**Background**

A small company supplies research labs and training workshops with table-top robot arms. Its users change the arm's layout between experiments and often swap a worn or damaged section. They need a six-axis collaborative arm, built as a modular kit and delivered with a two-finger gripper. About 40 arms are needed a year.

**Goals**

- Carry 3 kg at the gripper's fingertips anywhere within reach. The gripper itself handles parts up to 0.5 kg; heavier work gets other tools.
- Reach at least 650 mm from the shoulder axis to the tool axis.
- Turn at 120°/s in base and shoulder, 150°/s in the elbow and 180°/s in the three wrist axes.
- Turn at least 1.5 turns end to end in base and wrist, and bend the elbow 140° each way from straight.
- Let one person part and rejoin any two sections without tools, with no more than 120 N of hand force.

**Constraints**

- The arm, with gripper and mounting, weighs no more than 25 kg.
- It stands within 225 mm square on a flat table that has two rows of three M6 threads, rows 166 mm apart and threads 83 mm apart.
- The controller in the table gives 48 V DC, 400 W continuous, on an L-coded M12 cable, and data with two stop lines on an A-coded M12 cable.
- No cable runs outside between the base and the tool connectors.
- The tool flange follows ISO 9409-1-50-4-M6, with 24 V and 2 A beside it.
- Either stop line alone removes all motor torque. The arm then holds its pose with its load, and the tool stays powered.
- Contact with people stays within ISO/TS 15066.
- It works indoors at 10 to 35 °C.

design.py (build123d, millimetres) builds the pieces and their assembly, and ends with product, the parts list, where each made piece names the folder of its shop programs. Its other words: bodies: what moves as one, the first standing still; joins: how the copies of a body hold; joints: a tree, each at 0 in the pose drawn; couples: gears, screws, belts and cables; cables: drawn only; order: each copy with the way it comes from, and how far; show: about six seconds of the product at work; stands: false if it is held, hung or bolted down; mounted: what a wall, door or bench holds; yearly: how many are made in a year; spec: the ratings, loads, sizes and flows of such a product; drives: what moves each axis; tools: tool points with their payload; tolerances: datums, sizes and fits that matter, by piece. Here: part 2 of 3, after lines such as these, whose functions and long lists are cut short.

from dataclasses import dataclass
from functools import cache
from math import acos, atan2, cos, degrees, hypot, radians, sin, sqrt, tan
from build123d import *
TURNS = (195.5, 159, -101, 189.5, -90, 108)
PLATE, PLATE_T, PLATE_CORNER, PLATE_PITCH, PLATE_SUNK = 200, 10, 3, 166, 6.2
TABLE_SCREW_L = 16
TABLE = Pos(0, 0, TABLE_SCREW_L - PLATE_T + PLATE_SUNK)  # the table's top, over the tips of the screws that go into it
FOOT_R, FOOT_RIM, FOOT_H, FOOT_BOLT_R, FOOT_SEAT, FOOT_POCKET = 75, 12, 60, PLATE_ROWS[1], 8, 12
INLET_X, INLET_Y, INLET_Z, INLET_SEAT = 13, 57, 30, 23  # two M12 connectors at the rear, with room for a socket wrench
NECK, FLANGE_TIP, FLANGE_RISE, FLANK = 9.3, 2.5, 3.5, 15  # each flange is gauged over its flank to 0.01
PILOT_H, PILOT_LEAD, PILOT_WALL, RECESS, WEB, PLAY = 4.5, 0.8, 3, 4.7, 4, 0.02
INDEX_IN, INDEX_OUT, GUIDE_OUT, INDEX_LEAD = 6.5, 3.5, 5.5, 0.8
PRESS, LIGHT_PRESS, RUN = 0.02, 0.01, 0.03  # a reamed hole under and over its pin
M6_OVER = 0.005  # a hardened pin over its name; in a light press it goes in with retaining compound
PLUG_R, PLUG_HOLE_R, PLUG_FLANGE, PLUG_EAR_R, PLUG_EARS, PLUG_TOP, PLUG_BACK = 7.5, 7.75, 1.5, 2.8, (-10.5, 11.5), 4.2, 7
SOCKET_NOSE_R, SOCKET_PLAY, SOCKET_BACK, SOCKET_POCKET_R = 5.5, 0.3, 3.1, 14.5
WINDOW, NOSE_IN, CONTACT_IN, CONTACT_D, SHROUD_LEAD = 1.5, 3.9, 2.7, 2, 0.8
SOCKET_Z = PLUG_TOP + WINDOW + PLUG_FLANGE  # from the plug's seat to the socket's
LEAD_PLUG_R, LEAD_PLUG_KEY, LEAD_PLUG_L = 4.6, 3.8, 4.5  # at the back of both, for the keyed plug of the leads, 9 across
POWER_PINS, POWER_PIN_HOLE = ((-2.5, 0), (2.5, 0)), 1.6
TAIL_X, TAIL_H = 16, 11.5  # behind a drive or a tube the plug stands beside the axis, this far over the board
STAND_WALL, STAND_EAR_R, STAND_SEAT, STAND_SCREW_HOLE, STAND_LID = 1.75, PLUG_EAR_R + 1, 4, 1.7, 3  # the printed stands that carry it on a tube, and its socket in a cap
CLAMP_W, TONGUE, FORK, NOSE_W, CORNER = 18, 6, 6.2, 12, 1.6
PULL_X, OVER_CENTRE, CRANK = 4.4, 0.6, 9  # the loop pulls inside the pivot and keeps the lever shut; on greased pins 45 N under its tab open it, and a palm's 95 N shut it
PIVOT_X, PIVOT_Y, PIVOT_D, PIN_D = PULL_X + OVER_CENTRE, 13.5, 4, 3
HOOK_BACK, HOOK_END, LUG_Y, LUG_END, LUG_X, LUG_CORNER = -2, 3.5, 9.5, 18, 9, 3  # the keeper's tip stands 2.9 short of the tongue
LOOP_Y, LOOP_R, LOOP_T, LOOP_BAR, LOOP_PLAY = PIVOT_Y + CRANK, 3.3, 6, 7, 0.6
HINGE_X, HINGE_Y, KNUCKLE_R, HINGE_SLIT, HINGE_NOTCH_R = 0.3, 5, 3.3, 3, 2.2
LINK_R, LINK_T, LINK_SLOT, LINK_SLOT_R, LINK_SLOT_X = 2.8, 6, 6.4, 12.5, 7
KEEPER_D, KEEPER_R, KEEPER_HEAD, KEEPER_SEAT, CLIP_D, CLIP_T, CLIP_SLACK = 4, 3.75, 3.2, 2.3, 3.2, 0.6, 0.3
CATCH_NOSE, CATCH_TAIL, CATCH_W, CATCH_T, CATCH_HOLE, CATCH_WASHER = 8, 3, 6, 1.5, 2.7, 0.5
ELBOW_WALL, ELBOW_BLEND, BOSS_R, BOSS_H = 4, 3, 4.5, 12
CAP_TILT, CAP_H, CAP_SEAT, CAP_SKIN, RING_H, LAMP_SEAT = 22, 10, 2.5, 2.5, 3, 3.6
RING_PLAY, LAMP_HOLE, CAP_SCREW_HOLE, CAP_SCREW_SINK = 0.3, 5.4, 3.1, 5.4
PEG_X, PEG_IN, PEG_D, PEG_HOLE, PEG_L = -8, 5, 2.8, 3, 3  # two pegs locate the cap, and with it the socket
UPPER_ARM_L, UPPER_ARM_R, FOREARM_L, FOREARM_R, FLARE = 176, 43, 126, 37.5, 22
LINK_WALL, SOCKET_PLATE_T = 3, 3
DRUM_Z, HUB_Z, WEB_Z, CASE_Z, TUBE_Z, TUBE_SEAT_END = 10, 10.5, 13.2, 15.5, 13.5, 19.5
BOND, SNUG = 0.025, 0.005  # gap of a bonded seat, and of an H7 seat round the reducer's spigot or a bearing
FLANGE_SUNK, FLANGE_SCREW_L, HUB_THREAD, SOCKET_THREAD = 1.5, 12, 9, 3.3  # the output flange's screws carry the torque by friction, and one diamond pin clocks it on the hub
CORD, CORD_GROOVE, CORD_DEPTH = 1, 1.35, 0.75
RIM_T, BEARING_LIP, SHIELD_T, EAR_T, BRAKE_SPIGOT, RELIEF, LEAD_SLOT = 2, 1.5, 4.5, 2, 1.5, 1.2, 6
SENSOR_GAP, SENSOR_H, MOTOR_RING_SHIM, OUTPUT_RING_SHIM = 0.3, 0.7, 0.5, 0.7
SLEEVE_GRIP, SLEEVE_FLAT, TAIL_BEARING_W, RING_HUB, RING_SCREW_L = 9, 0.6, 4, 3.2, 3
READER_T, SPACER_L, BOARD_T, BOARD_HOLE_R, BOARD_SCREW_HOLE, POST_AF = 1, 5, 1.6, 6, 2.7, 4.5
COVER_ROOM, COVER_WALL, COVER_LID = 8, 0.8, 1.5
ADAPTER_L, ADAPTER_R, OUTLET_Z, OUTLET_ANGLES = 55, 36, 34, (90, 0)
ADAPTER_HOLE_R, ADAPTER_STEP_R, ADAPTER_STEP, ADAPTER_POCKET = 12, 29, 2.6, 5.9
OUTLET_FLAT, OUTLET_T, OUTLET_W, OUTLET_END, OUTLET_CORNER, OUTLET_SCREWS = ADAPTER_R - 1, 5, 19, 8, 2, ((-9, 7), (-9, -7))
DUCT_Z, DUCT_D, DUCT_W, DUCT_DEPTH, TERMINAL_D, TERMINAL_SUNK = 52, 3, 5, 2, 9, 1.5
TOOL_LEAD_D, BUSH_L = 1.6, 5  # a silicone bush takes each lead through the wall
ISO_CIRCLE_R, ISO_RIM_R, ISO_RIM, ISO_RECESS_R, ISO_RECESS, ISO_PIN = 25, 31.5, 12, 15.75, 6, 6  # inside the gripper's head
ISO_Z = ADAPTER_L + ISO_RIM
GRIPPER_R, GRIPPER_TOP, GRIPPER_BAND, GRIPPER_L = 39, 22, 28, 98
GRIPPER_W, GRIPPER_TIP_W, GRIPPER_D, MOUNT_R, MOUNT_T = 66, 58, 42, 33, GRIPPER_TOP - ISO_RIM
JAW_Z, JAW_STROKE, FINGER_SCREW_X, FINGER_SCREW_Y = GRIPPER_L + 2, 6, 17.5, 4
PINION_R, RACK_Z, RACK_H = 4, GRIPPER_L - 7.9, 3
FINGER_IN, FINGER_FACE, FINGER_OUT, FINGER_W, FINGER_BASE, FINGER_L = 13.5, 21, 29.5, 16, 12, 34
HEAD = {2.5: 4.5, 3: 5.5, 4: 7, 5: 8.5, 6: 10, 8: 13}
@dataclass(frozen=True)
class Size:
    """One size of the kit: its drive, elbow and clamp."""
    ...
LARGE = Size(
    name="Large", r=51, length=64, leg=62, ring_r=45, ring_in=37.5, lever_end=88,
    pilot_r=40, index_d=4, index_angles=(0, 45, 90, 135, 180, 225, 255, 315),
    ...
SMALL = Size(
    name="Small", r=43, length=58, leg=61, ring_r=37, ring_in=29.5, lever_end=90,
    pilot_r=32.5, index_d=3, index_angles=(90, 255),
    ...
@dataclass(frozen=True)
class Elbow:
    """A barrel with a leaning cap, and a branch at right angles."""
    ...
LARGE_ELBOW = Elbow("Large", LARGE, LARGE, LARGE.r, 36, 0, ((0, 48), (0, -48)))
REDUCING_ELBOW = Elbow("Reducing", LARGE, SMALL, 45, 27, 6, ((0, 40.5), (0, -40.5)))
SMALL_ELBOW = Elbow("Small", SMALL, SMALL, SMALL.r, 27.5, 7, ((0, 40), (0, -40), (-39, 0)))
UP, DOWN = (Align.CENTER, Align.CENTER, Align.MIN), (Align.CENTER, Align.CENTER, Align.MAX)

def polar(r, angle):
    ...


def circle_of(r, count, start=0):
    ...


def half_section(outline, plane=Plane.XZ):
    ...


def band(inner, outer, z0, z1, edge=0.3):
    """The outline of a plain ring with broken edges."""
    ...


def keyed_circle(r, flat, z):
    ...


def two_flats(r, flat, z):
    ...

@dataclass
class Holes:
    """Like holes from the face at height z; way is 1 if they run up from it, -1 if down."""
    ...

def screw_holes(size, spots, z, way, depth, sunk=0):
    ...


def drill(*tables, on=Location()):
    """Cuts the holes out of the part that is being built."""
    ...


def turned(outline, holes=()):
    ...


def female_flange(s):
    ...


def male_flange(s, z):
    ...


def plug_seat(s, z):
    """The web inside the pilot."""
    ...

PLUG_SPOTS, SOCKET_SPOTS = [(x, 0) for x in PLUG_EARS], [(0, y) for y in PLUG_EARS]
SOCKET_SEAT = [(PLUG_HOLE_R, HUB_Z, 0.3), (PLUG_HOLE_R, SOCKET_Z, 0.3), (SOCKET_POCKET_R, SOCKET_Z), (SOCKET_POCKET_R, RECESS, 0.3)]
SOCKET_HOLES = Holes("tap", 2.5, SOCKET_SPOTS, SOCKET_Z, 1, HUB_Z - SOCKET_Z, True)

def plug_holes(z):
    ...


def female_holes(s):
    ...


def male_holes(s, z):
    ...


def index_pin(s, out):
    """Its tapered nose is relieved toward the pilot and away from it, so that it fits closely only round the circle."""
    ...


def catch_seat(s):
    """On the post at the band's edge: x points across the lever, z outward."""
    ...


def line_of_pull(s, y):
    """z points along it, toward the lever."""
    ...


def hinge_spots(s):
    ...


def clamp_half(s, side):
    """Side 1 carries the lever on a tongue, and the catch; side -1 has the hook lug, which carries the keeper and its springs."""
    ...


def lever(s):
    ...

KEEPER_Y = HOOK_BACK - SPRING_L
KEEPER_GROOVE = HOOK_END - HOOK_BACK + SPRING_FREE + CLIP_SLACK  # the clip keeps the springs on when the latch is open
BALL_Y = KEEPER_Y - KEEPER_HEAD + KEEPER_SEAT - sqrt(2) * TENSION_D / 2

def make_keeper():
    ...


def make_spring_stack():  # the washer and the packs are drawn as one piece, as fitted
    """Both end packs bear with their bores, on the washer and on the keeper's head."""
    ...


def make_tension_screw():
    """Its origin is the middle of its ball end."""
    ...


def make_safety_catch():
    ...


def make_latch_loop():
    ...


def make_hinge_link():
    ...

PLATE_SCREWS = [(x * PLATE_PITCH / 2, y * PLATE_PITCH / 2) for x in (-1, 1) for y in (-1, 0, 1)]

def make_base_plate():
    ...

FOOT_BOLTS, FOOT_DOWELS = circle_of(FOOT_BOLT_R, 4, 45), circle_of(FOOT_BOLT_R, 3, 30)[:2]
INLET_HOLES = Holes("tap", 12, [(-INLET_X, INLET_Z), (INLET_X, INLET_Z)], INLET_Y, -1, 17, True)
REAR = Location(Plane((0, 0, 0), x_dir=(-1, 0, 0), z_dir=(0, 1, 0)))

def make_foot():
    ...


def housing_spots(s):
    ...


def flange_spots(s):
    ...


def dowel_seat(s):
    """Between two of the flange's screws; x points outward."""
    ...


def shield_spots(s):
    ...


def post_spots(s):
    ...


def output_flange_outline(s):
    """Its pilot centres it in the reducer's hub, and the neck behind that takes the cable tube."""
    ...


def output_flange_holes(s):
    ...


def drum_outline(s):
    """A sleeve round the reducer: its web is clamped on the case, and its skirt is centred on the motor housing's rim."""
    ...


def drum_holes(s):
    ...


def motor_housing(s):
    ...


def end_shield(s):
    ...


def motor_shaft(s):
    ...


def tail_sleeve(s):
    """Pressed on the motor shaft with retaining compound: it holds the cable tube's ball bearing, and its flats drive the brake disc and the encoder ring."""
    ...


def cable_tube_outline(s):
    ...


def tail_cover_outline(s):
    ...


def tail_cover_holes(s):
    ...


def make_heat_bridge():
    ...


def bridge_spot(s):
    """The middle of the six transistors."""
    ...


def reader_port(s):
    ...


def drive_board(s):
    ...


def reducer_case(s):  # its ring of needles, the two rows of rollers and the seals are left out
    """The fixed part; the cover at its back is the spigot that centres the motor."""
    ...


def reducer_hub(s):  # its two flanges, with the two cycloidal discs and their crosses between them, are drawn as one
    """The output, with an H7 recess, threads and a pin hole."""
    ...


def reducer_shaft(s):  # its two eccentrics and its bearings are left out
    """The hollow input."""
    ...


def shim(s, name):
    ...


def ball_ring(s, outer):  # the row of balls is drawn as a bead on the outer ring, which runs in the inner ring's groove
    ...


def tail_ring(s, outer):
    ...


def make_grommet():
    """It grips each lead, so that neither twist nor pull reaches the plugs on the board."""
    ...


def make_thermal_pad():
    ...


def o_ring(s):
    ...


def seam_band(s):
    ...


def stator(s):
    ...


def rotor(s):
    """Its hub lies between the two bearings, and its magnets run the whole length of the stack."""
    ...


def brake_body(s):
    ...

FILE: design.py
def brake_disc(s):
    """It slides on the sleeve's flats."""
    hub, rim, z = s.brake_bore - 0.5, s.brake_r - 3, s.brake_z
    with BuildPart() as part:
        revolve(half_section([(0, z + 0.5), (hub, z + 0.5), (hub, z + 2), (rim, z + 2), (rim, z + 4), (hub, z + 4), (hub, z + 5.5), (0, z + 5.5)]), Axis.Z)
        extrude(two_flats(s.sleeve_r + BOND, s.sleeve_r - SLEEVE_FLAT + BOND, z), s.brake_l, mode=Mode.SUBTRACT)
    return part.part


def ring_screw_tips(s):
    """Where the set screws of the motor's encoder ring and of the output's bear; z points outward."""
    return [Pos(x, 0, z) * Rot(0, 90, 0) for x, z in ((s.sleeve_r - SLEEVE_FLAT, (s.ring_z + s.ring_seat) / 2), (s.tube_r, s.track_z + 1.7))]


def motor_encoder_ring(s):
    """It stops on the shim at the sleeve's end."""
    bore, rim, lip = s.sleeve_r + 2 * SNUG, s.track_r + 6.5, s.ring_seat + 0.5
    with BuildPart() as part:
        revolve(half_section([(bore, s.ring_z, 0.3), (rim, s.ring_z), (rim, s.track_z), (s.track_r + 0.5, s.track_z), (s.track_r + 0.5, lip), (s.tail_lip_r, lip),
                              (s.tail_lip_r, s.ring_seat), (bore, s.ring_seat)]), Axis.Z)
        drill(Holes("drill", 2.5, [(0, 0)], 0, 1, rim), on=ring_screw_tips(s)[0])
    return part.part


def output_encoder_ring(s):
    """It stops on the shim at the tube's end, and its lip eases the leads out."""
    bore, hub, rim, z, seat = s.tube_r + 2 * SNUG, s.tube_r + RING_HUB, s.track_r - 0.5, s.ring_seat + 1, s.tube_end + OUTPUT_RING_SHIM
    with BuildPart() as part:
        revolve(half_section([(bore, z, 0.3), (rim, z), (rim, s.track_z), (hub, s.track_z), (hub, seat + 0.7, 0.3), (s.tube_r - 1, seat + 0.7, 0.5), (s.tube_r - 1, seat), (bore, seat)]), Axis.Z)
        drill(Holes("drill", 2.5, [(0, 0)], -0.5, 1, RING_HUB + 0.5), on=ring_screw_tips(s)[1])
    return part.part


def encoder_reader(s, track):
    """A curved board on two posts, with its sensor over the ring of that radius, and a block of spring contacts that the drive board comes down on."""
    with BuildPart() as part:
        with BuildSketch(Plane.XY.offset(s.reader_z)):
            Circle(s.board_r)
            Circle(s.track_r - 3.5, mode=Mode.SUBTRACT)
            Polygon((0, 0), polar(2 * s.board_r, -54), polar(2 * s.board_r, 54), align=None, mode=Mode.INTERSECT)
        extrude(amount=READER_T)
        with Locations((track, 0, s.reader_z)):
            Box(2.8, 5, SENSOR_H, align=DOWN)
        with Locations((*reader_port(s), s.reader_z + READER_T)):
            Box(4, 6, SPACER_L, align=UP)
        drill(screw_holes(2.5, [polar(s.post_r, a) for a in (-45, 45)], s.reader_z, 1, READER_T))
    return part.part


def post(length, stud, tapped):
    with BuildPart() as part:
        with BuildSketch():
            RegularPolygon(POST_AF / 2, 6, major_radius=False)
        extrude(amount=length)
        Cylinder(2.5 / 2, stud, align=DOWN)
        with Locations((0, 0, length)):
            Cylinder(2.5 / 2, tapped, align=DOWN, mode=Mode.SUBTRACT)
    return part.part


def eared(spots, r=PLUG_R + 0.5, ear_r=PLUG_EAR_R):
    """The outline of a connector's flange, or of the stand behind it."""
    with BuildSketch() as sketch:
        Circle(r)
        for x, y in spots:
            SlotCenterPoint((x / 2, y / 2), (x, y), 2 * ear_r)
    return sketch.sketch


def plug_mouth(top):
    """Cuts the shroud that takes the socket's nose, and leaves the pins standing in it, below its rim."""
    floor, bore = top - NOSE_IN - WINDOW, SOCKET_NOSE_R + SOCKET_PLAY
    revolve(half_section([(0, floor), (bore, floor), (bore, top - SHROUD_LEAD), (bore + SHROUD_LEAD, top), (0, top)]), Axis.Z, mode=Mode.SUBTRACT)
    with Locations(*[(x, y, floor) for x, y in POWER_PINS]):  # the eight small pins are left out
        Cylinder(CONTACT_D / 2, WINDOW + CONTACT_IN, align=UP)


def make_bus_plug():
    with BuildPart() as part:
        revolve(half_section([(0, -PLUG_BACK), (PLUG_R, -PLUG_BACK, 0.4), (PLUG_R, PLUG_TOP, 0.3), (0, PLUG_TOP)]), Axis.Z)
        extrude(eared(PLUG_SPOTS), PLUG_FLANGE)
        plug_mouth(PLUG_TOP)
        extrude(keyed_circle(LEAD_PLUG_R, LEAD_PLUG_KEY, -PLUG_BACK), LEAD_PLUG_L, mode=Mode.SUBTRACT)
        drill(screw_holes(2.5, PLUG_SPOTS, 0, 1, PLUG_FLANGE))
    return part.part


def make_tail_plug():  # its solder tails are left out
    with BuildPart() as part:
        revolve(half_section([(0, 0), (PLUG_R, 0), (PLUG_R, TAIL_H, 0.3), (0, TAIL_H)]), Axis.Z)
        plug_mouth(TAIL_H)
    return part.part


def make_bus_socket():
    nose = -PLUG_FLANGE - WINDOW - NOSE_IN
    with BuildPart() as part:
        revolve(half_section([(0, nose), (SOCKET_NOSE_R, nose, 0.5), (SOCKET_NOSE_R, -PLUG_FLANGE), (PLUG_R, -PLUG_FLANGE), (PLUG_R, SOCKET_BACK, 0.4), (0, SOCKET_BACK)]), Axis.Z)
        extrude(eared(SOCKET_SPOTS), -PLUG_FLANGE)
        extrude(keyed_circle(LEAD_PLUG_R, LEAD_PLUG_KEY, SOCKET_BACK), -LEAD_PLUG_L, mode=Mode.SUBTRACT)
        drill(screw_holes(2.5, SOCKET_SPOTS, 0, -1, PLUG_FLANGE), Holes("drill", CONTACT_D, POWER_PINS, nose, 1, CONTACT_IN + WINDOW))
    return part.part


def stand(spots, length):
    """A printed column behind a connector's flange, with pilot holes for its screws."""
    way = 1 if length > 0 else -1
    with BuildPart() as part:
        extrude(eared(spots, PLUG_HOLE_R + STAND_WALL, STAND_EAR_R), length)
        drill(Holes("drill", 2 * PLUG_HOLE_R, [(0, 0)], 0, way, abs(length)), Holes("drill", STAND_SCREW_HOLE, spots, 0, way, 9.5))
    return part.part


# ---------------------------------------------------------------- elbow and cap

def barrel_end(e):
    """The elbow's female face, in the elbow's own frame: the corner is the origin, the barrel runs along z."""
    return Pos(0, 0, -e.leg)


def branch_end(e):
    return Pos(e.leg, 0, 0) * Rot(0, 90, 0)


def cap_seat(e):
    return Pos(0, 0, e.cap_z) * Rot(0, -CAP_TILT, 0)


def cap_socket(e):
    """Where the plug on the tail of a drive or tube arrives."""
    return barrel_end(e) * Pos(TAIL_X, 0, e.barrel.tail_seat + SOCKET_Z)


def elbow_skin(e, stock=0):
    """The outside as cast, with this much stock on its three ends."""
    end, shoulder = -e.leg - stock, NECK - e.leg
    with BuildPart() as part:
        with Locations((0, 0, end)):
            Cylinder(e.r, 3 * e.leg, rotation=(0, 0, 180), align=UP)
        with BuildSketch(Plane.YZ):
            Circle(e.branch.r - 1)
        extrude(amount=e.leg + PILOT_H + stock)
        fillet([edge for edge in part.edges() if edge.geom_type not in (GeomType.LINE, GeomType.CIRCLE)], ELBOW_BLEND)
        if e.r < e.barrel.r:  # the reducing elbow flares to its large flange
            revolve(half_section([(0, end), (e.barrel.r, end), (e.barrel.r, shoulder + 1), (e.r - 0.5, shoulder + 7.5), (0, shoulder + 7.5)]), Axis.Z)
        split(bisect_by=Plane(cap_seat(e)).offset(stock), keep=Keep.BOTTOM)
    return part.part


def elbow_room(e, past=1):
    """What the core leaves hollow; it runs this far past the barrel's ends."""
    wide, throat, end = e.r - ELBOW_WALL, e.barrel.pilot_r - 2, -e.leg
    side, side_throat, face = e.branch.r - 1.5 - ELBOW_WALL, e.branch.pilot_r - 2, e.leg
    with BuildPart() as part:
        revolve(half_section([(0, end - past), (throat, end - past), (throat, end + NECK), (wide, end + NECK + 8), (wide, past - 2 * end), (0, past - 2 * end)]), Axis.Z)
        revolve(half_section([(0, 0), (0, side), (face - NECK - 6, side), (face - NECK + 2, side_throat), (face - WEB, side_throat, 2), (face - WEB, 0)]), Axis.X)
        split(bisect_by=Plane(cap_seat(e)).offset(past), keep=Keep.BOTTOM)
        with BuildSketch(Plane(cap_seat(e)).offset(-BOSS_H)):  # the boss at each side takes a screw and a peg
            for screw, peg in zip(e.cap_screws, e.cap_pegs):
                SlotCenterPoint((Vector(screw) + Vector(peg)) / 2, peg, 2 * BOSS_R)
            for screw in e.cap_screws[2:]:
                with Locations(screw):
                    Circle(BOSS_R)
        extrude(amount=BOSS_H + past, mode=Mode.SUBTRACT)
    return part.part


def barrel_outline(e):
    """The turned end of the barrel, from the pilot bore's far end round to the shoulder."""
    s = e.barrel
    return [(s.pilot_r, NECK + 8), *female_flange(s), (s.neck_r, NECK), (s.r + 6, NECK)]


def branch_outline(e):
    """The turned end of the branch, from the shoulder round to the plug's seat."""
    s = e.branch
    return [(s.r + 6, -NECK), (s.neck_r, -NECK), *male_flange(s, 0), *plug_seat(s, 0)]


def cap_holes(e):
    return [Holes("tap", 2.5, list(e.cap_screws), 0, -1, 7), Holes("drill", PEG_HOLE, e.cap_pegs, 0, -1, PEG_L + 1)]


def elbow(e):
    barrel_waste = [*barrel_outline(e), (e.barrel.r + 6, -9), (0, -9), (0, NECK + 8)]
    branch_waste = [*branch_outline(e)[:-1], (PLUG_HOLE_R, -WEB - 1), (0, -WEB - 1), (0, 9), (e.branch.r + 6, 9)]
    with BuildPart() as part:
        add(elbow_skin(e))
        add(elbow_room(e), mode=Mode.SUBTRACT)
        revolve(barrel_end(e) * half_section(barrel_waste), Axis.Z, mode=Mode.SUBTRACT)
        revolve(branch_end(e) * half_section(branch_waste), Axis.X, mode=Mode.SUBTRACT)
        drill(female_holes(e.barrel), on=barrel_end(e))
        drill(male_holes(e.branch, 0), plug_holes(0), on=branch_end(e))
        drill(*cap_holes(e), on=cap_seat(e))
    return part.part


def lamp_x(e):
    return e.cap_shift + e.ring_in - 4


def cap_stand(e):
    """Two legs hang from the cap and hold the socket; they give sideways, so that it finds its plug."""
    with BuildPart() as part:
        with Locations(cap_socket(e)):
            add(stand(SOCKET_SPOTS, e.leg))
            with Locations((0, 0, STAND_SEAT)):
                Box(4 * PLUG_R, 2 * PLUG_HOLE_R + 0.5, e.leg, align=UP, mode=Mode.SUBTRACT)
                with GridLocations(2 * (STAND_EAR_R + PLUG_R), 0, 2, 1):  # each leg is as wide as its ear
                    Box(2 * PLUG_R, 4 * PLUG_R, e.leg, align=UP, mode=Mode.SUBTRACT)
        split(bisect_by=Plane(cap_seat(e)).offset(CAP_H - 1), keep=Keep.BOTTOM)
    return cap_seat(e).inverse() * part.part


def cap(e):
    """The collar runs from the barrel's oblique rim to the round face that the ring edges."""
    long, ledge = e.r / cos(radians(CAP_TILT)), CAP_H - RING_H
    with BuildPart() as part:
        for z, share in ((0, 0), (ledge / 2, 0.36), (ledge, 1)):
            with BuildSketch(Plane.XY.offset(z)):
                with Locations((e.cap_shift * share, 0)):
                    Ellipse(long + (e.ring_r + 0.4 - long) * share, e.r + (e.ring_r + 0.3 - e.r) * share)
        loft()
        with Locations((e.cap_shift, 0)):
            Cylinder(e.ring_in - RING_PLAY, CAP_H, align=UP)
            Cylinder(e.ring_in + 1, LAMP_SEAT, align=UP, mode=Mode.SUBTRACT)
            Cylinder(e.ring_in - 8, CAP_H - CAP_SKIN, align=UP, mode=Mode.SUBTRACT)
        with Locations(*e.cap_pegs):
            Cylinder(PEG_D / 2, PEG_L, align=DOWN)
        chamfer(part.edges().group_by(Axis.Z)[0], 0.4)
        add(cap_stand(e))
        drill(Holes("drill", CAP_SCREW_HOLE, e.cap_screws, CAP_H, -1, CAP_H, True, (CAP_SCREW_SINK, CAP_H - CAP_SEAT)), Holes("drill", LAMP_HOLE, [(lamp_x(e), 0)], 0, 1, CAP_H))
    return part.part


def cap_ring(s):
    with BuildPart() as part:
        revolve(half_section([(s.ring_in, 0), (s.ring_r, 0), (s.ring_r, 1), (s.ring_in + 3, RING_H), (s.ring_in, RING_H)]), Axis.Z)
    return part.part


def make_status_lamp():
    with BuildPart() as part:
        Cylinder(2.9, 1, align=UP)
        Cylinder(2.5, 6.1, align=UP)
        with Locations((0, 0, 6.1)):
            Sphere(2.5)
        Box(0.5, 3, 4, align=DOWN)
    return part.part


# ---------------------------------------------------------------- link tubes

def link_outline(s, length, r):
    """A tube that flares to a female flange at one end and a male one at the other."""
    seat, seat_r, throat, bore = RECESS + SOCKET_PLATE_T, s.pilot_r - 1.5, s.pilot_r - PILOT_WALL, r - LINK_WALL
    return [*female_flange(s), (s.neck_r, NECK), (s.r - 1, NECK), (s.r - 1, NECK + 1.5), (r, FLARE),
            (r, length - FLARE), (s.r - 1, length - NECK - 1.5), (s.r - 1, length - NECK), (s.neck_r, length - NECK), *male_flange(s, length),
            (throat, length + PILOT_H, 0.3), (throat, length - NECK), (bore, length - FLARE - 2), (bore, FLARE + 2), (throat, NECK),
            (throat, seat), (seat_r, seat), (seat_r, RECESS, 0.3), (s.pilot_r, RECESS)]


def upper_arm_outline():
    return link_outline(LARGE, UPPER_ARM_L, UPPER_ARM_R)


def forearm_outline():
    return link_outline(SMALL, FOREARM_L, FOREARM_R)


def link_holes(s, length):
    return [female_holes(s), male_holes(s, length)]


def make_upper_arm():
    return turned(upper_arm_outline(), link_holes(LARGE, UPPER_ARM_L))


def make_forearm():
    return turned(forearm_outline(), link_holes(SMALL, FOREARM_L))


def socket_plate_outline(s):
    """Bonded into the tube while a master plug clocks its socket to the index holes."""
    rim, back, boss = s.pilot_r - 1.5 - BOND, RECESS + SOCKET_PLATE_T, SOCKET_POCKET_R + 3
    return [(rim, RECESS, 0.3), (rim, back, 0.5), (boss, back), (boss, HUB_Z, 0.3), *SOCKET_SEAT]


def plug_stand(s):
    """Holds a tube's plug where a drive has its own, and its rim leads the elbow on; bonded into the male end while a master socket clocks it."""
    spigot, lip, top, root = s.pilot_r - PILOT_WALL - 0.1, s.pilot_r - 0.4, PILOT_H + STAND_LID, -1.5
    with BuildPart() as part:
        revolve(half_section([(0, PILOT_H), (spigot - STAND_LID, PILOT_H), (spigot - STAND_LID, root), (spigot, root, 0.4), (spigot, PILOT_H), (lip, PILOT_H), (lip, top, PILOT_LEAD), (0, top)]), Axis.Z)
        drill(Holes("drill", 2 * PLUG_HOLE_R, [(TAIL_X, 0)], PILOT_H, 1, STAND_LID))
        with Locations((TAIL_X, 0, s.tail_seat)):
            add(stand(PLUG_SPOTS, top - s.tail_seat))
    return part.part


# ---------------------------------------------------------------- tool adapter and gripper

ADAPTER_FLOOR = SMALL.tail_seat + SOCKET_Z


def adapter_outline():
    s, rim, step = SMALL, ISO_RIM_R - 0.01, ADAPTER_FLOOR - ADAPTER_STEP
    return [*female_flange(s), (s.neck_r, NECK + 1), (ADAPTER_R, NECK + 7), (ADAPTER_R, ADAPTER_L, 0.5), (rim, ADAPTER_L), (rim, ISO_Z, 0.5),
            (ISO_RECESS_R, ISO_Z, 0.5), (ISO_RECESS_R, ISO_Z - ISO_RECESS), (ADAPTER_HOLE_R, ISO_Z - ISO_RECESS), (ADAPTER_HOLE_R, ADAPTER_FLOOR, 0.5),
            (ADAPTER_STEP_R, ADAPTER_FLOOR), (ADAPTER_STEP_R, step, 0.5), (s.pilot_r, step)]


ISO_BOLTS, ISO_DOWEL = circle_of(ISO_CIRCLE_R, 4, 45), [(0, ISO_CIRCLE_R)]
OUTLET_SEATS = [Rot(0, 0, angle) * Pos(OUTLET_FLAT, 0, OUTLET_Z) * Rot(0, 90, 0) for angle in OUTLET_ANGLES]  # x points away from the tool, z outward
OUTLETS = [at * Pos(0, 0, OUTLET_T) for at in OUTLET_SEATS]
OUTLET_TOP, DUCT_X = OUTLET_Z - ADAPTER_L, OUTLET_Z - DUCT_Z
DUCT_END = DUCT_X + 0.5
SEAT_HOLES = [Holes("flat", TERMINAL_D, [(0, 0)], 0, -1, TERMINAL_SUNK), Holes("drill", DUCT_D, [(DUCT_X, 0)], 0, -1, OUTLET_FLAT - ADAPTER_STEP_R + 0.5, True),
              Holes("tap", 2.5, OUTLET_SCREWS, 0, -1, 3.6, True)]
OUTLET_HOLES = [Holes("tap", 8, [(0, 0)], 0, 1, OUTLET_T, True, (TERMINAL_D, DUCT_DEPTH)), screw_holes(2.5, OUTLET_SCREWS, 0, 1, OUTLET_T)]


def adapter_holes():
    """From the coupling: index pins, and the room behind the bus socket. From the tool: its screws and pin, and the socket's screws."""
    floor = ISO_Z - ADAPTER_FLOOR
    return [female_holes(SMALL), Holes("flat", 2 * PLUG_HOLE_R, [(TAIL_X, 0)], ADAPTER_FLOOR, 1, ADAPTER_POCKET), Holes("tap", 6, ISO_BOLTS, ISO_Z, -1, floor, True),
            Holes("ream", ISO_PIN, ISO_DOWEL, ISO_Z, -1, floor, True), Holes("tap", 2.5, [(TAIL_X, y) for y in PLUG_EARS], ISO_Z, -1, floor, True)]


def make_tool_adapter():
    with BuildPart() as part:
        revolve(half_section(adapter_outline()), Axis.Z)
        drill(*adapter_holes())
        for seat in OUTLET_SEATS:
            with Locations(seat * Pos(OUTLET_END + 0.5, 0)):
                Box(OUTLET_END - OUTLET_TOP + 1, OUTLET_W, OUTLET_T, align=(Align.MAX, Align.CENTER, Align.MIN), mode=Mode.SUBTRACT)
            drill(*SEAT_HOLES, on=seat)
    return part.part


def outlet_plan():
    with BuildSketch() as plan:
        with Locations(((OUTLET_TOP + OUTLET_END) / 2, 0)):
            RectangleRounded(OUTLET_END - OUTLET_TOP, OUTLET_W, OUTLET_CORNER)
    return plan.sketch


def make_outlet_plate():
    """It takes a tool socket's thread; its underside has room for the terminals, and a duct for the lead."""
    with BuildPart() as part:
        extrude(outlet_plan(), OUTLET_T)
        with BuildSketch():
            SlotCenterPoint((DUCT_END / 2, 0), (0, 0), DUCT_W)
        extrude(amount=DUCT_DEPTH, mode=Mode.SUBTRACT)
        drill(*OUTLET_HOLES)
    return part.part


def make_lead_bush():
    return turned(band(TOOL_LEAD_D / 2 + 0.05, DUCT_D / 2 + 0.05, 0, BUSH_L, 0.2))


def panel_socket(d, stud, collar):
    """A round sensor socket: thread, hexagon and mouth."""
    with BuildPart() as part:
        with BuildSketch():
            RegularPolygon(collar / 2, 6, major_radius=False)
        extrude(amount=2.5)
        Cylinder(d / 2, stud, align=DOWN)
        Cylinder(d / 2 + 0.8, 7, align=UP)
        with Locations((0, 0, 7)):
            Cylinder(d / 2, 4.5, align=DOWN, mode=Mode.SUBTRACT)
    return part.part


def make_power_inlet():
    """L-coded and male, with its coupling thread outside."""
    with BuildPart() as part:
        with BuildSketch():
            RegularPolygon(7, 6, major_radius=False)
        extrude(amount=2.5)
        revolve(half_section([(0, -6), (6, -6), (6, 12, 0.5), (4.2, 12), (4.2, 4), (0, 4)]), Axis.Z)
        with Locations(*[(x, y, 4) for x, y in circle_of(2.4, 4, 45)]):
            Cylinder(0.75, 6, align=UP)
    return part.part


def make_tool_plug():
    with BuildPart() as part:
        revolve(half_section([(0, 3.2), (4, 3.2, 0.4), (4, 7), (4.8, 7), (4.8, 17, 0.8), (0, 17)]), Axis.Z)
        with Locations(Pos(0, 0, 12.5) * Rot(90, 0, 0)):
            Cone(4.4, 3.4, 20, align=UP)
    return part.part


MOUNT_SCREWS = [Rot(0, 0, angle) * Pos(MOUNT_R + 2, 0, MOUNT_T / 2) * Rot(0, 90, 0) for angle in (0, 180, 270)]
MOUNT_SUNK = 6.2


def make_gripper_mount():
    with BuildPart() as part:
        revolve(half_section([(0, -3), (ISO_RECESS_R - PLAY, -3, 0.5), (ISO_RECESS_R - PLAY, 0), (MOUNT_R, 0), (MOUNT_R, MOUNT_T, 0.5), (0, MOUNT_T)]), Axis.Z)
        drill(screw_holes(6, ISO_BOLTS, MOUNT_T, -1, MOUNT_T, MOUNT_SUNK), Holes("ream", ISO_PIN - PRESS, ISO_DOWEL, 0, 1, 6))
        for place in MOUNT_SCREWS:
            drill(Holes("drill", 3, [(0, 0)], 0, -1, 9), on=place)
    return part.part


def make_gripper_head():  # the gripper's housing is drawn in five plain parts, without its motor and board
    with BuildPart() as part:
        revolve(half_section([(MOUNT_R + 0.05, 0.2, 0.5), (GRIPPER_R, 0.2, 2), (GRIPPER_R, GRIPPER_TOP), (MOUNT_R + 0.05, GRIPPER_TOP)]), Axis.Z)
        for place in MOUNT_SCREWS:
            drill(screw_holes(3, [(0, 0)], 6, -1, 9, 6), on=Pos(0, 0, ISO_RIM) * place)
    return part.part


def make_gripper_light_band():
    return turned([(0, GRIPPER_TOP), (GRIPPER_R, GRIPPER_TOP), (GRIPPER_R, GRIPPER_BAND, 2), (0, GRIPPER_BAND)])


def gripper_core():
    with BuildPart() as part:
        for z, width in ((GRIPPER_BAND + 8, GRIPPER_W), (GRIPPER_L, GRIPPER_TIP_W)):
            with BuildSketch(Plane.XY.offset(z)):
                RectangleRounded(width, GRIPPER_D, 6)
        loft()
        fillet(part.faces().sort_by(Axis.Z)[-1].edges(), 2)
    return part.part


CABLE_BOX_X, CABLE_BOX_Y, CABLE_BOX_Z = 36, -14, 6


def make_gripper_body():
    with BuildPart() as part:
        add(gripper_core())
        with Locations((0, 0, GRIPPER_L)):
            Box(2 * FINGER_OUT - 6, FINGER_W + 0.2, 8, align=DOWN, mode=Mode.SUBTRACT)
            Cylinder(2.03, 14, align=DOWN, mode=Mode.SUBTRACT)
    return part.part


def make_gripper_cover():
    """The shoulder under the light band, with a panel down the front and the back."""
    top = GRIPPER_BAND + 8
    with BuildPart() as part:
        with BuildSketch(Plane.XY.offset(GRIPPER_BAND)):
            RectangleRounded(GRIPPER_W + 2, GRIPPER_D + 8, 18)
        with BuildSketch(Plane.XY.offset(top)):
            RectangleRounded(GRIPPER_W, GRIPPER_D + 2.4, 7)
        loft()
        for side in (1, -1):
            with BuildSketch(Plane.XZ.offset(side * GRIPPER_D / 2)):
                Polygon((-26, top), (26, top), (18, GRIPPER_L - 6), (-18, GRIPPER_L - 6), align=None)
            extrude(amount=side * 1.2)
    return part.part


def make_gripper_cable_box():
    with BuildPart() as part:
        with BuildSketch(Plane.XY.offset(CABLE_BOX_Z)):
            with Locations((CABLE_BOX_X - 2, CABLE_BOX_Y)):
                RectangleRounded(14, 22, 4)
        extrude(amount=42)
        fillet(part.faces().sort_by(Axis.Z)[-1].edges(), 3)
        Cylinder(GRIPPER_R, GRIPPER_BAND, align=UP, mode=Mode.SUBTRACT)
        with Locations((0, 0, GRIPPER_BAND)):
            Box(GRIPPER_W + 2, 60, 30, align=UP, mode=Mode.SUBTRACT)
    return part.part


FINGER_SPOTS = [(FINGER_SCREW_X, y) for y in (-FINGER_SCREW_Y, FINGER_SCREW_Y)]


def make_gripper_jaw():
    """A base jaw, with the rack that reaches past the pinion and a groove for the other jaw's."""
    rack_w = FINGER_W / 2 - PINION_R - 0.1
    with BuildPart() as part:
        with Locations((FINGER_SCREW_X + 1, 0, RACK_Z)):
            Box(14, FINGER_W, JAW_Z - RACK_Z, align=UP)
        with Locations((FINGER_SCREW_X / 2 - 2, (FINGER_W - rack_w) / 2, RACK_Z)):
            Box(FINGER_SCREW_X + 2, rack_w, RACK_H, align=UP)
        with Locations((FINGER_SCREW_X, -FINGER_W / 2, RACK_Z)):
            Box(20, 2 * rack_w + 0.2, RACK_H + 0.1, align=UP, mode=Mode.SUBTRACT)
        drill(Holes("drill", 3, FINGER_SPOTS, JAW_Z, -1, 6))
    return part.part

def make_gripper_pinion():
    with BuildPart() as part:
        with Locations((0, 0, RACK_Z)):
            Cylinder(PINION_R, RACK_H, align=UP)
            Cylinder(2, 6, align=DOWN)
    return part.part


def finger_plan():
    """The finger from the side: x across the gripper, y from the jaw to the tip, with a vee for round work."""
    vee = FINGER_L - 6
    with BuildSketch() as plan:
        Polygon((FINGER_IN, 0), (FINGER_OUT, 0), (FINGER_OUT, FINGER_L - 2), (FINGER_OUT - 2, FINGER_L), (FINGER_FACE, FINGER_L), (FINGER_FACE, vee + 3.5),
                (FINGER_FACE + 1.5, vee), (FINGER_FACE, vee - 3.5), (FINGER_FACE, FINGER_BASE), (FINGER_IN, FINGER_BASE), align=None)
        fillet([v for v in plan.vertices() if (v.X, v.Y) in ((FINGER_FACE, FINGER_BASE), (FINGER_FACE + 1.5, vee))], 2.7)
    return plan.sketch


FINGER_SEAT = 7.5
FINGER_HOLES = screw_holes(3, FINGER_SPOTS, FINGER_BASE + 3, -1, FINGER_BASE + 3, FINGER_BASE + 3 - FINGER_SEAT)


def make_finger():
    with BuildPart() as part:
        extrude(Plane.XZ * finger_plan(), FINGER_W / 2, both=True)
        drill(FINGER_HOLES)
    return part.part


# ---------------------------------------------------------------- standard parts

@cache
def cap_screw(size, length):
    with BuildPart() as part:
        revolve(half_section([(0, -length), (size / 2, -length, 0.12 * size), (size / 2, 0), (HEAD[size] / 2, 0), (HEAD[size] / 2, size, 0.08 * size), (0, size)]), Axis.Z)
        with BuildSketch(Plane.XY.offset(size)):
            RegularPolygon({2.5: 2, 3: 2.5, 4: 3, 5: 4, 6: 5}[size] / 2, 6, major_radius=False)
        extrude(amount=-0.55 * size, mode=Mode.SUBTRACT)
    return part.part


@cache
def button_screw(length):
    """M2.5."""
    with BuildPart() as part:
        revolve(half_section([(0, -length), (1.25, -length, 0.3), (1.25, 0), (2.35, 0), (2.35, 1.4), (0, 1.4)]), Axis.Z)
        fillet(part.edges().sort_by(Axis.Z)[-1], 1.2)
        with BuildSketch(Plane.XY.offset(1.4)):
            RegularPolygon(0.75, 6, major_radius=False)
        extrude(amount=-0.85, mode=Mode.SUBTRACT)
    return part.part


def make_stand_screw():
    return turned([(0, -9.5), (0.2, -9.5), (1.1, -7.75), (1.1, 0), (2.1, 0), (2.1, 1.8, 0.7), (0, 1.8)])


def make_catch_washer():  # drawn flat at its fitted height
    return turned([(1.35, 0), (3, 0), (3, CATCH_WASHER), (1.35, CATCH_WASHER)])


def make_keeper_clip():
    with BuildPart() as part:
        with BuildSketch():
            Circle(3.5)
            Circle(CLIP_D / 2, mode=Mode.SUBTRACT)
            Rectangle(4, CLIP_D - 0.4, align=(Align.MIN, Align.CENTER), mode=Mode.SUBTRACT)
        extrude(amount=CLIP_T)
    return part.part


def set_screw(size, length):
    with BuildPart() as part:
        revolve(half_section([(0, -length), (size / 2, -length, 0.12 * size), (size / 2, 0), (0, 0)]), Axis.Z)
        with BuildSketch():
            RegularPolygon(0.26 * size, 6, major_radius=False)
        extrude(amount=-0.39 * length, mode=Mode.SUBTRACT)
    return part.part


@cache
def dowel(d, length):
    return turned([(0, 0), (d / 2, 0, d / 10), (d / 2, length, d / 10), (0, length)])


# ---------------------------------------------------------------- the two sizes

def make_large_output_flange():
    return turned(output_flange_outline(LARGE), output_flange_holes(LARGE))


def make_small_output_flange():
    return turned(output_flange_outline(SMALL), output_flange_holes(SMALL))


def make_large_drum():
    return turned(drum_outline(LARGE), drum_holes(LARGE))


def make_small_drum():
    return turned(drum_outline(SMALL), drum_holes(SMALL))


def make_large_motor_housing():
    return motor_housing(LARGE)


def make_small_motor_housing():
    return motor_housing(SMALL)


def make_large_end_shield():
    return end_shield(LARGE)


def make_small_end_shield():
    return end_shield(SMALL)


def make_large_motor_shaft():
    return motor_shaft(LARGE)


def make_small_motor_shaft():
    return motor_shaft(SMALL)


def make_large_tail_sleeve():
    return tail_sleeve(LARGE)


def make_small_tail_sleeve():
    return tail_sleeve(SMALL)


def make_large_tail_cover():
    return turned(tail_cover_outline(LARGE), tail_cover_holes(LARGE))


def make_small_tail_cover():
    return turned(tail_cover_outline(SMALL), tail_cover_holes(SMALL))


def make_large_cable_tube():
    return turned(cable_tube_outline(LARGE))


def make_small_cable_tube():
    return turned(cable_tube_outline(SMALL))


def make_large_drive_board():
    return drive_board(LARGE)


def make_small_drive_board():
    return drive_board(SMALL)


def make_large_elbow():
    return elbow(LARGE_ELBOW)


def make_small_elbow():
    return elbow(SMALL_ELBOW)


def make_large_cap():
    return cap(LARGE_ELBOW)


def make_small_cap():
    return cap(SMALL_ELBOW)


def make_large_cap_ring():
    return cap_ring(LARGE)


def make_small_cap_ring():
    return cap_ring(SMALL)


def make_large_clamp_half():
    return clamp_half(LARGE, 1)


def make_small_clamp_half():
    return clamp_half(SMALL, 1)


def make_large_hook_half():
    return clamp_half(LARGE, -1)


def make_small_hook_half():
    return clamp_half(SMALL, -1)


def make_large_lever():
    return lever(LARGE)


def make_small_lever():
    return lever(SMALL)


def make_large_socket_plate():
    return turned(socket_plate_outline(LARGE), [SOCKET_HOLES])


def make_small_socket_plate():
    return turned(socket_plate_outline(SMALL), [SOCKET_HOLES])


def make_large_plug_stand():
    return plug_stand(LARGE)


def make_small_plug_stand():
    return plug_stand(SMALL)


def make_reducing_elbow():
    return elbow(REDUCING_ELBOW)


def make_reducing_cap():
    return cap(REDUCING_ELBOW)


# ---------------------------------------------------------------- the chain, from the base outward

@dataclass
class Drive:
    size: Size
    output: Location  # its output face, fast to the link before
    housing: Location  # the same face, turned with the next link


def chain():
    """The frames of the six drives, the seven elbows, the two tubes and the tool adapter."""
    face, turns, drives, corners, tubes = TABLE * Pos(0, 0, PLATE_T + FOOT_H), iter(TURNS), [], [], []
    for module in (LARGE, LARGE_ELBOW, LARGE, LARGE_ELBOW, UPPER_ARM_L, LARGE_ELBOW, LARGE, REDUCING_ELBOW, FOREARM_L,
                   SMALL_ELBOW, SMALL, SMALL_ELBOW, SMALL, SMALL_ELBOW, SMALL):
        if isinstance(module, Size):
            drives.append(Drive(module, face, face * Rot(0, 0, next(turns))))
            face = drives[-1].housing * Pos(0, 0, module.length)
        elif isinstance(module, Elbow):
            corners.append((module, face * barrel_end(module).inverse()))
            face = corners[-1][1] * branch_end(module)
        else:
            tubes.append(face)
            face = face * Pos(0, 0, module)
    return drives, corners, tubes, face


DRIVES, ELBOWS, TUBES, ADAPTER = chain()
FOOT, TOOL, TOOL_FLANGE = TABLE * Pos(0, 0, PLATE_T), ADAPTER * Pos(0, 0, ADAPTER_L), ADAPTER * Pos(0, 0, ISO_Z)
TUBE_ENDS = [TUBES[0] * Pos(0, 0, UPPER_ARM_L), TUBES[1] * Pos(0, 0, FOREARM_L)]
LINKS = ("base", "shoulder", "upper arm", "forearm", "wrist 1", "wrist 2", "hand")
AXES = ("base turn", "shoulder lift", "elbow", "wrist pitch", "wrist yaw", "tool roll")
ELBOW_LINKS = (1, 2, 2, 3, 3, 4, 5)


@dataclass
class Coupling:
    size: Size
    face: Location  # clocked by its index pins
    link: int
    clamp: Location
    pins: str  # "index" where the connector is on the axis, "guide" behind a drive or a tube


def couplings():
    """All sixteen; each latch stands at its angle, and its lever runs on (1) or back (-1) from there. No large one reaches into an elbow's inside corner."""
    before = lambda k: (DRIVES[k].size, DRIVES[k].output, k, DRIVES[k].housing)
    barrel = lambda k: (ELBOWS[k][0].barrel, ELBOWS[k][1] * barrel_end(ELBOWS[k][0]), ELBOW_LINKS[k], None)
    faces = [before(0), barrel(0), before(1), barrel(1), (LARGE, TUBES[0], 2, None), barrel(2), before(2), barrel(3), (SMALL, TUBES[1], 3, None),
             barrel(4), before(3), barrel(5), before(4), barrel(6), before(5), (SMALL, ADAPTER, 6, None)]
    latches = [(-150, -1), (90, 1), (60, 1), (-90, -1), (128, -1), (-85, -1), (-27, 1), (-128, 1), (-100, -1),
               (90, -1), (-122, 1), (-85, -1), (180, -1), (85, 1), (172, -1), (157, -1)]
    return [Coupling(s, face, link, (turned_face or face) * Rot(0, 0, angle) * Rot(90 - 90 * way, 0, 0), ("index", "guide")[k % 2])
            for k, ((s, face, link, turned_face), (angle, way)) in enumerate(zip(faces, latches))]


COUPLINGS = couplings()
FLIP = Rot(180, 0, 0)


def housings(s):
    return [d.housing for d in DRIVES if d.size is s]


def outputs(s):
    return [d.output for d in DRIVES if d.size is s]


def elbows(kind):
    return [at for e, at in ELBOWS if e is kind]


def caps(kind):
    return [at * cap_seat(kind) for at in elbows(kind)]


def cap_rings(s):
    return [at * cap_seat(e) * Pos(e.cap_shift, 0, CAP_H - RING_H) for e, at in ELBOWS if e.branch is s]


def clamps(s):
    return [c.clamp for c in COUPLINGS if c.size is s]


def spread(frames, spots, z, turn=Location()):
    return [at * Pos(x, y, z) * turn for at in frames for x, y in spots]


def copies(piece, places):
    return [at * piece for at in places]


def ball_places(s):
    return [at * Pos(0, 0, z) for at in housings(s) for z in (s.front_z, s.rear_z)]


@dataclass
class Connector:
    name: str
    seat: Location
    side: int  # 1: a plug, which faces along the seat's z; -1: a socket
    printed: bool  # it sits on a printed stand

    heads = property(lambda c: spread([c.seat], PLUG_SPOTS, PLUG_FLANGE) if c.side > 0 else spread([c.seat], SOCKET_SPOTS, -PLUG_FLANGE, FLIP))


def connectors(name, side, in_metal, on_stands):
    return [Connector(f"{name}-{k + 1}", seat, side, k >= len(in_metal)) for k, seat in enumerate(in_metal + on_stands)]


def latches(y=0):
    return [c.clamp * line_of_pull(c.size, y) for c in COUPLINGS]


def catches(z=0):
    return [c.clamp * catch_seat(c.size) * Pos(0, 0, z) for c in COUPLINGS]


def index_places(s, pins):
    return [c.face * Rot(0, 0, angle) * Pos(s.index_r, 0) for c in COUPLINGS if c.size is s and c.pins == pins for angle in s.index_angles]


CENTRE = [(0, 0)]
PLUGS = connectors("Bus plug", 1, [DRIVES[0].output] + [at * branch_end(e) for e, at in ELBOWS], [at * Pos(TAIL_X, 0, s.tail_seat) for at, s in zip(TUBE_ENDS, (LARGE, SMALL))])
SOCKETS = connectors("Bus socket", -1, spread([d.output for d in DRIVES] + TUBES, CENTRE, SOCKET_Z) + [ADAPTER * Pos(TAIL_X, 0, ADAPTER_FLOOR)], [at * cap_socket(e) for e, at in ELBOWS])
FOOT_PLUG, ELBOW_PLUGS, TUBE_PLUGS = PLUGS[0], PLUGS[1:8], PLUGS[8:]
DRIVE_SOCKETS, TUBE_SOCKETS, ADAPTER_SOCKET, CAP_SOCKETS = SOCKETS[:6], SOCKETS[6:8], SOCKETS[8], SOCKETS[9:]
INLETS = spread([FOOT * REAR], INLET_HOLES.spots, INLET_Y)
LOOP_TURN = Location(Plane((0, 0, 0), x_dir=(0, 1, 0), z_dir=(1, 0, 0)))
JAWS = [TOOL, TOOL * Rot(0, 0, 180)]

if __name__ == "__main__":
    assembly = Compound(children=[
        TABLE * make_base_plate(),  # Base plate-1
        *copies(cap_screw(6, TABLE_SCREW_L), spread([TABLE], PLATE_SCREWS, PLATE_T - PLATE_SUNK)),  # Table screw
        *copies(dowel(6, 14), spread([FOOT], FOOT_DOWELS, -7)),  # Foot dowel
        FOOT * make_foot(),  # Foot-1
        *copies(cap_screw(6, 16), spread([FOOT], FOOT_BOLTS, FOOT_SEAT)),  # Foot screw
        INLETS[0] * make_power_inlet(),  # Power inlet-1
        INLETS[1] * panel_socket(12, 6, 14),  # Data socket-1
        *copies(make_bus_plug(), [c.seat for c in PLUGS]),  # Bus plug
        *copies(make_bus_socket(), [c.seat for c in SOCKETS]),  # Bus socket
        *copies(button_screw(4), [at for c in PLUGS + SOCKETS if not c.printed for at in c.heads]),  # Connector screw
        *copies(make_stand_screw(), [at for c in PLUGS + SOCKETS if c.printed for at in c.heads]),  # Stand screw
        *copies(index_pin(LARGE, INDEX_OUT), index_places(LARGE, "index")),  # Large index pin
        *copies(index_pin(LARGE, GUIDE_OUT), index_places(LARGE, "guide")),  # Large guide pin
        *copies(index_pin(SMALL, INDEX_OUT), index_places(SMALL, "index")),  # Small index pin
        *copies(index_pin(SMALL, GUIDE_OUT), index_places(SMALL, "guide")),  # Small guide pin
        *copies(make_large_output_flange(), outputs(LARGE)),  # Large output flange
        *copies(index_pin(LARGE, GUIDE_OUT), [at * dowel_seat(LARGE) for at in outputs(LARGE)]),  # Large hub dowel
        *copies(make_large_cable_tube(), outputs(LARGE)),  # Large cable tube
        *copies(reducer_hub(LARGE), outputs(LARGE)),  # Large reducer hub
        *copies(tail_ring(LARGE, outer=False), outputs(LARGE)),  # Large tail bearing inner ring
        *copies(shim(LARGE, "output ring shim"), outputs(LARGE)),  # Large output ring shim
        *copies(output_encoder_ring(LARGE), outputs(LARGE)),  # Large output encoder ring
        *copies(make_large_drum(), housings(LARGE)),  # Large drum
        *copies(seam_band(LARGE), housings(LARGE)),  # Large seam band
        *copies(reducer_case(LARGE), housings(LARGE)),  # Large reducer case
        *copies(make_large_motor_housing(), housings(LARGE)),  # Large motor housing
        *copies(cap_screw(3, LARGE.housing_screw[2]), spread(housings(LARGE), housing_spots(LARGE), WEB_Z, FLIP)),  # Large housing screw
        *copies(o_ring(LARGE), spread(housings(LARGE), CENTRE, LARGE.joint_z + CORD_DEPTH / 2)),  # Large O-ring
        *copies(ball_ring(LARGE, outer=True), ball_places(LARGE)),  # Large bearing outer ring
        *copies(ball_ring(LARGE, outer=False), ball_places(LARGE)),  # Large bearing inner ring
        *copies(stator(LARGE), housings(LARGE)),  # Large stator
        *copies(rotor(LARGE), housings(LARGE)),  # Large rotor
        *copies(make_large_motor_shaft(), housings(LARGE)),  # Large motor shaft
        *copies(make_large_tail_sleeve(), housings(LARGE)),  # Large tail sleeve
        *copies(tail_ring(LARGE, outer=True), housings(LARGE)),  # Large tail bearing outer ring
        *copies(reducer_shaft(LARGE), housings(LARGE)),  # Large reducer shaft
        *copies(shim(LARGE, "bearing shim"), housings(LARGE)),  # Large bearing shim
        *copies(make_large_end_shield(), housings(LARGE)),  # Large end shield
        *copies(brake_body(LARGE), housings(LARGE)),  # Large brake
        *copies(brake_disc(LARGE), housings(LARGE)),  # Large brake disc
        *copies(shim(LARGE, "motor ring shim"), housings(LARGE)),  # Large motor ring shim
        *copies(motor_encoder_ring(LARGE), housings(LARGE)),  # Large motor encoder ring
        *copies(post(LARGE.post_l, 6, 6), spread(housings(LARGE), post_spots(LARGE), LARGE.brake_z + EAR_T)),  # Large post
        *copies(encoder_reader(LARGE, LARGE.track_r + 3.5), housings(LARGE)),  # Large motor encoder reader
        *copies(encoder_reader(LARGE, LARGE.track_r - 2), spread(housings(LARGE), CENTRE, 0, Rot(0, 0, 180))),  # Large output encoder reader
        *copies(make_large_drive_board(), spread(housings(LARGE), CENTRE, LARGE.board_z)),  # Large drive board
        *copies(make_large_tail_cover(), housings(LARGE)),  # Large tail cover
        *copies(make_large_elbow(), elbows(LARGE_ELBOW)),  # Large elbow
        *copies(make_large_cap(), caps(LARGE_ELBOW)),  # Large cap
        *copies(make_large_cap_ring(), cap_rings(LARGE)),  # Large cap ring
        *copies(make_large_clamp_half(), clamps(LARGE)),  # Large clamp half
        *copies(make_large_hook_half(), clamps(LARGE)),  # Large hook half
        *copies(make_large_lever(), clamps(LARGE)),  # Large lever
        *copies(make_small_output_flange(), outputs(SMALL)),  # Small output flange
        *copies(index_pin(SMALL, GUIDE_OUT), [at * dowel_seat(SMALL) for at in outputs(SMALL)]),  # Small hub dowel
        *copies(make_small_cable_tube(), outputs(SMALL)),  # Small cable tube
        *copies(reducer_hub(SMALL), outputs(SMALL)),  # Small reducer hub
        *copies(tail_ring(SMALL, outer=False), outputs(SMALL)),  # Small tail bearing inner ring
        *copies(shim(SMALL, "output ring shim"), outputs(SMALL)),  # Small output ring shim
        *copies(output_encoder_ring(SMALL), outputs(SMALL)),  # Small output encoder ring
        *copies(make_small_drum(), housings(SMALL)),  # Small drum
        *copies(seam_band(SMALL), housings(SMALL)),  # Small seam band
        *copies(reducer_case(SMALL), housings(SMALL)),  # Small reducer case
        *copies(make_small_motor_housing(), housings(SMALL)),  # Small motor housing
        *copies(cap_screw(3, SMALL.housing_screw[2]), spread(housings(SMALL), housing_spots(SMALL), WEB_Z, FLIP)),  # Small housing screw
        *copies(o_ring(SMALL), spread(housings(SMALL), CENTRE, SMALL.joint_z + CORD_DEPTH / 2)),  # Small O-ring
        *copies(ball_ring(SMALL, outer=True), ball_places(SMALL)),  # Small bearing outer ring
        *copies(ball_ring(SMALL, outer=False), ball_places(SMALL)),  # Small bearing inner ring
        *copies(stator(SMALL), housings(SMALL)),  # Small stator
        *copies(rotor(SMALL), housings(SMALL)),  # Small rotor
        *copies(make_small_motor_shaft(), housings(SMALL)),  # Small motor shaft
        *copies(make_small_tail_sleeve(), housings(SMALL)),  # Small tail sleeve
        *copies(tail_ring(SMALL, outer=True), housings(SMALL)),  # Small tail bearing outer ring
        *copies(reducer_shaft(SMALL), housings(SMALL)),  # Small reducer shaft
        *copies(shim(SMALL, "bearing shim"), housings(SMALL)),  # Small bearing shim
        *copies(make_small_end_shield(), housings(SMALL)),  # Small end shield
        *copies(brake_body(SMALL), housings(SMALL)),  # Small brake
        *copies(brake_disc(SMALL), housings(SMALL)),  # Small brake disc
        *copies(shim(SMALL, "motor ring shim"), housings(SMALL)),  # Small motor ring shim
        *copies(motor_encoder_ring(SMALL), housings(SMALL)),  # Small motor encoder ring
        *copies(post(SMALL.post_l, 6, 6), spread(housings(SMALL), post_spots(SMALL), SMALL.brake_z + EAR_T)),  # Small post
        *copies(encoder_reader(SMALL, SMALL.track_r + 3.5), housings(SMALL)),  # Small motor encoder reader
        *copies(encoder_reader(SMALL, SMALL.track_r - 2), spread(housings(SMALL), CENTRE, 0, Rot(0, 0, 180))),  # Small output encoder reader
        *copies(make_small_drive_board(), spread(housings(SMALL), CENTRE, SMALL.board_z)),  # Small drive board
        *copies(make_small_tail_cover(), housings(SMALL)),  # Small tail cover
        *copies(make_small_elbow(), elbows(SMALL_ELBOW)),  # Small elbow
        *copies(make_small_cap(), caps(SMALL_ELBOW)),  # Small cap
        *copies(make_small_cap_ring(), cap_rings(SMALL)),  # Small cap ring
        *copies(make_small_clamp_half(), clamps(SMALL)),  # Small clamp half
        *copies(make_small_hook_half(), clamps(SMALL)),  # Small hook half
        *copies(make_small_lever(), clamps(SMALL)),  # Small lever
        *copies(cap_screw(4, FLANGE_SCREW_L), [at for d in DRIVES for at in spread([d.output], flange_spots(d.size), RECESS + FLANGE_SUNK, FLIP)]),  # Flange screw
        *copies(cap_screw(2.5, 10), [at for d in DRIVES for at in spread([d.housing], shield_spots(d.size), d.size.brake_z)]),  # Shield screw
        *copies(post(SPACER_L, 4, 4), [at for d in DRIVES for at in spread([d.housing], post_spots(d.size), d.size.reader_z + READER_T)]),  # Board spacer
        *copies(set_screw(2.5, RING_SCREW_L), [at * tip * Pos(0, 0, RING_SCREW_L) for d in DRIVES for at, tip in zip((d.housing, d.output), ring_screw_tips(d.size))]),  # Ring screw
        *copies(post(COVER_ROOM, 5, 4.5), [at for d in DRIVES for at in spread([d.housing], post_spots(d.size), d.size.board_top)]),  # Cover post
        *copies(button_screw(5), [at for d in DRIVES for at in spread([d.housing], post_spots(d.size), d.size.lid_z + COVER_LID)]),  # Cover screw
        *copies(make_heat_bridge(), [d.housing * Pos(*bridge_spot(d.size), d.size.lid_z) for d in DRIVES]),  # Heat bridge
        *copies(make_thermal_pad(), [d.housing * Pos(*bridge_spot(d.size), d.size.board_top) for d in DRIVES]),  # Thermal pad
        *copies(make_tail_plug(), [d.housing * Pos(TAIL_X, 0, d.size.board_top) for d in DRIVES]),  # Tail plug
        *copies(make_grommet(), [d.housing * Pos(0, 0, d.size.board_z) for d in DRIVES]),  # Grommet
        *copies(make_status_lamp(), [at * cap_seat(e) * Pos(lamp_x(e), 0, LAMP_SEAT - 1) for e, at in ELBOWS]),  # Status lamp
        *copies(cap_screw(2.5, 8), [place for e, at in ELBOWS for place in spread([at * cap_seat(e)], e.cap_screws, CAP_SEAT)]),  # Cap screw
        *copies(make_hinge_link(), [c.clamp * Pos(-c.size.clamp_r - HINGE_X, 0, -LINK_T / 2) for c in COUPLINGS]),  # Hinge link
        *copies(dowel(PIN_D + M6_OVER, CLAMP_W), [at for c in COUPLINGS for at in spread([c.clamp], hinge_spots(c.size), -CLAMP_W / 2)]),  # Hinge pin
        *copies(dowel(PIVOT_D, NOSE_W), [c.clamp * Pos(c.size.clamp_r + PIVOT_X, PIVOT_Y, -NOSE_W / 2) for c in COUPLINGS]),  # Lever pin
        *copies(make_latch_loop(), [c.clamp * Pos(c.size.clamp_r + PULL_X - LOOP_T / 2, 0) * LOOP_TURN for c in COUPLINGS]),  # Latch loop
        *copies(dowel(PIN_D + M6_OVER, CLAMP_W), [c.clamp * Pos(c.size.clamp_r + PULL_X, LOOP_Y, -CLAMP_W / 2) for c in COUPLINGS]),  # Loop pin
        *copies(make_tension_screw(), latches(BALL_Y)),  # Tension screw
        *copies(make_keeper(), latches(KEEPER_Y)),  # Keeper
        *copies(make_spring_stack(), [at * FLIP for at in latches(HOOK_BACK)]),  # Spring stack
        *copies(make_keeper_clip(), latches(KEEPER_Y + KEEPER_GROOVE)),  # Keeper clip
        *copies(make_safety_catch(), catches()),  # Safety catch
        *copies(make_catch_washer(), catches(CATCH_T)),  # Catch washer
        *copies(button_screw(6), catches(CATCH_T + CATCH_WASHER)),  # Catch screw
        TUBES[0] * make_upper_arm(),  # Upper arm-1
        TUBES[1] * make_forearm(),  # Forearm-1
        TUBES[0] * make_large_socket_plate(),  # Large socket plate-1
        TUBES[1] * make_small_socket_plate(),  # Small socket plate-1
        TUBE_ENDS[0] * make_large_plug_stand(),  # Large plug stand-1
        TUBE_ENDS[1] * make_small_plug_stand(),  # Small plug stand-1
        *copies(make_reducing_elbow(), elbows(REDUCING_ELBOW)),  # Reducing elbow
        *copies(make_reducing_cap(), caps(REDUCING_ELBOW)),  # Reducing cap
        ADAPTER * make_tool_adapter(),  # Tool adapter-1
        *copies(make_lead_bush(), [ADAPTER * at * Pos(DUCT_X, 0, ADAPTER_STEP_R - OUTLET_FLAT) for at in OUTLET_SEATS]),  # Lead bush
        *copies(make_outlet_plate(), [ADAPTER * at for at in OUTLET_SEATS]),  # Outlet plate
        *copies(button_screw(8), spread([ADAPTER * at for at in OUTLETS], OUTLET_SCREWS, 0)),  # Outlet screw
        *copies(panel_socket(8, 3, 10), [ADAPTER * at for at in OUTLETS]),  # Tool socket
        ADAPTER * OUTLETS[0] * make_tool_plug(),  # Tool plug-1
        *copies(dowel(ISO_PIN, 12), spread([TOOL_FLANGE], ISO_DOWEL, -6)),  # Tool dowel
        TOOL_FLANGE * make_gripper_mount(),  # Gripper mount-1
        *copies(cap_screw(6, 12), spread([TOOL_FLANGE], ISO_BOLTS, MOUNT_T - MOUNT_SUNK)),  # Tool screw
        TOOL * make_gripper_head(),  # Gripper head-1
        TOOL * make_gripper_light_band(),  # Gripper light band-1
        TOOL * make_gripper_cover(),  # Gripper cover-1
        TOOL * make_gripper_body(),  # Gripper body-1
        TOOL * make_gripper_cable_box(),  # Gripper cable box-1
        TOOL * make_gripper_pinion(),  # Gripper pinion-1
        *copies(make_gripper_jaw(), JAWS),  # Gripper jaw
        *copies(cap_screw(3, 8), [TOOL_FLANGE * at for at in MOUNT_SCREWS]),  # Gripper screw
        *copies(make_finger(), [at * Pos(0, 0, JAW_Z) for at in JAWS]),  # Finger
        *copies(cap_screw(3, 12), spread(JAWS, FINGER_SPOTS, JAW_Z + FINGER_SEAT)),  # Finger screw
    ])
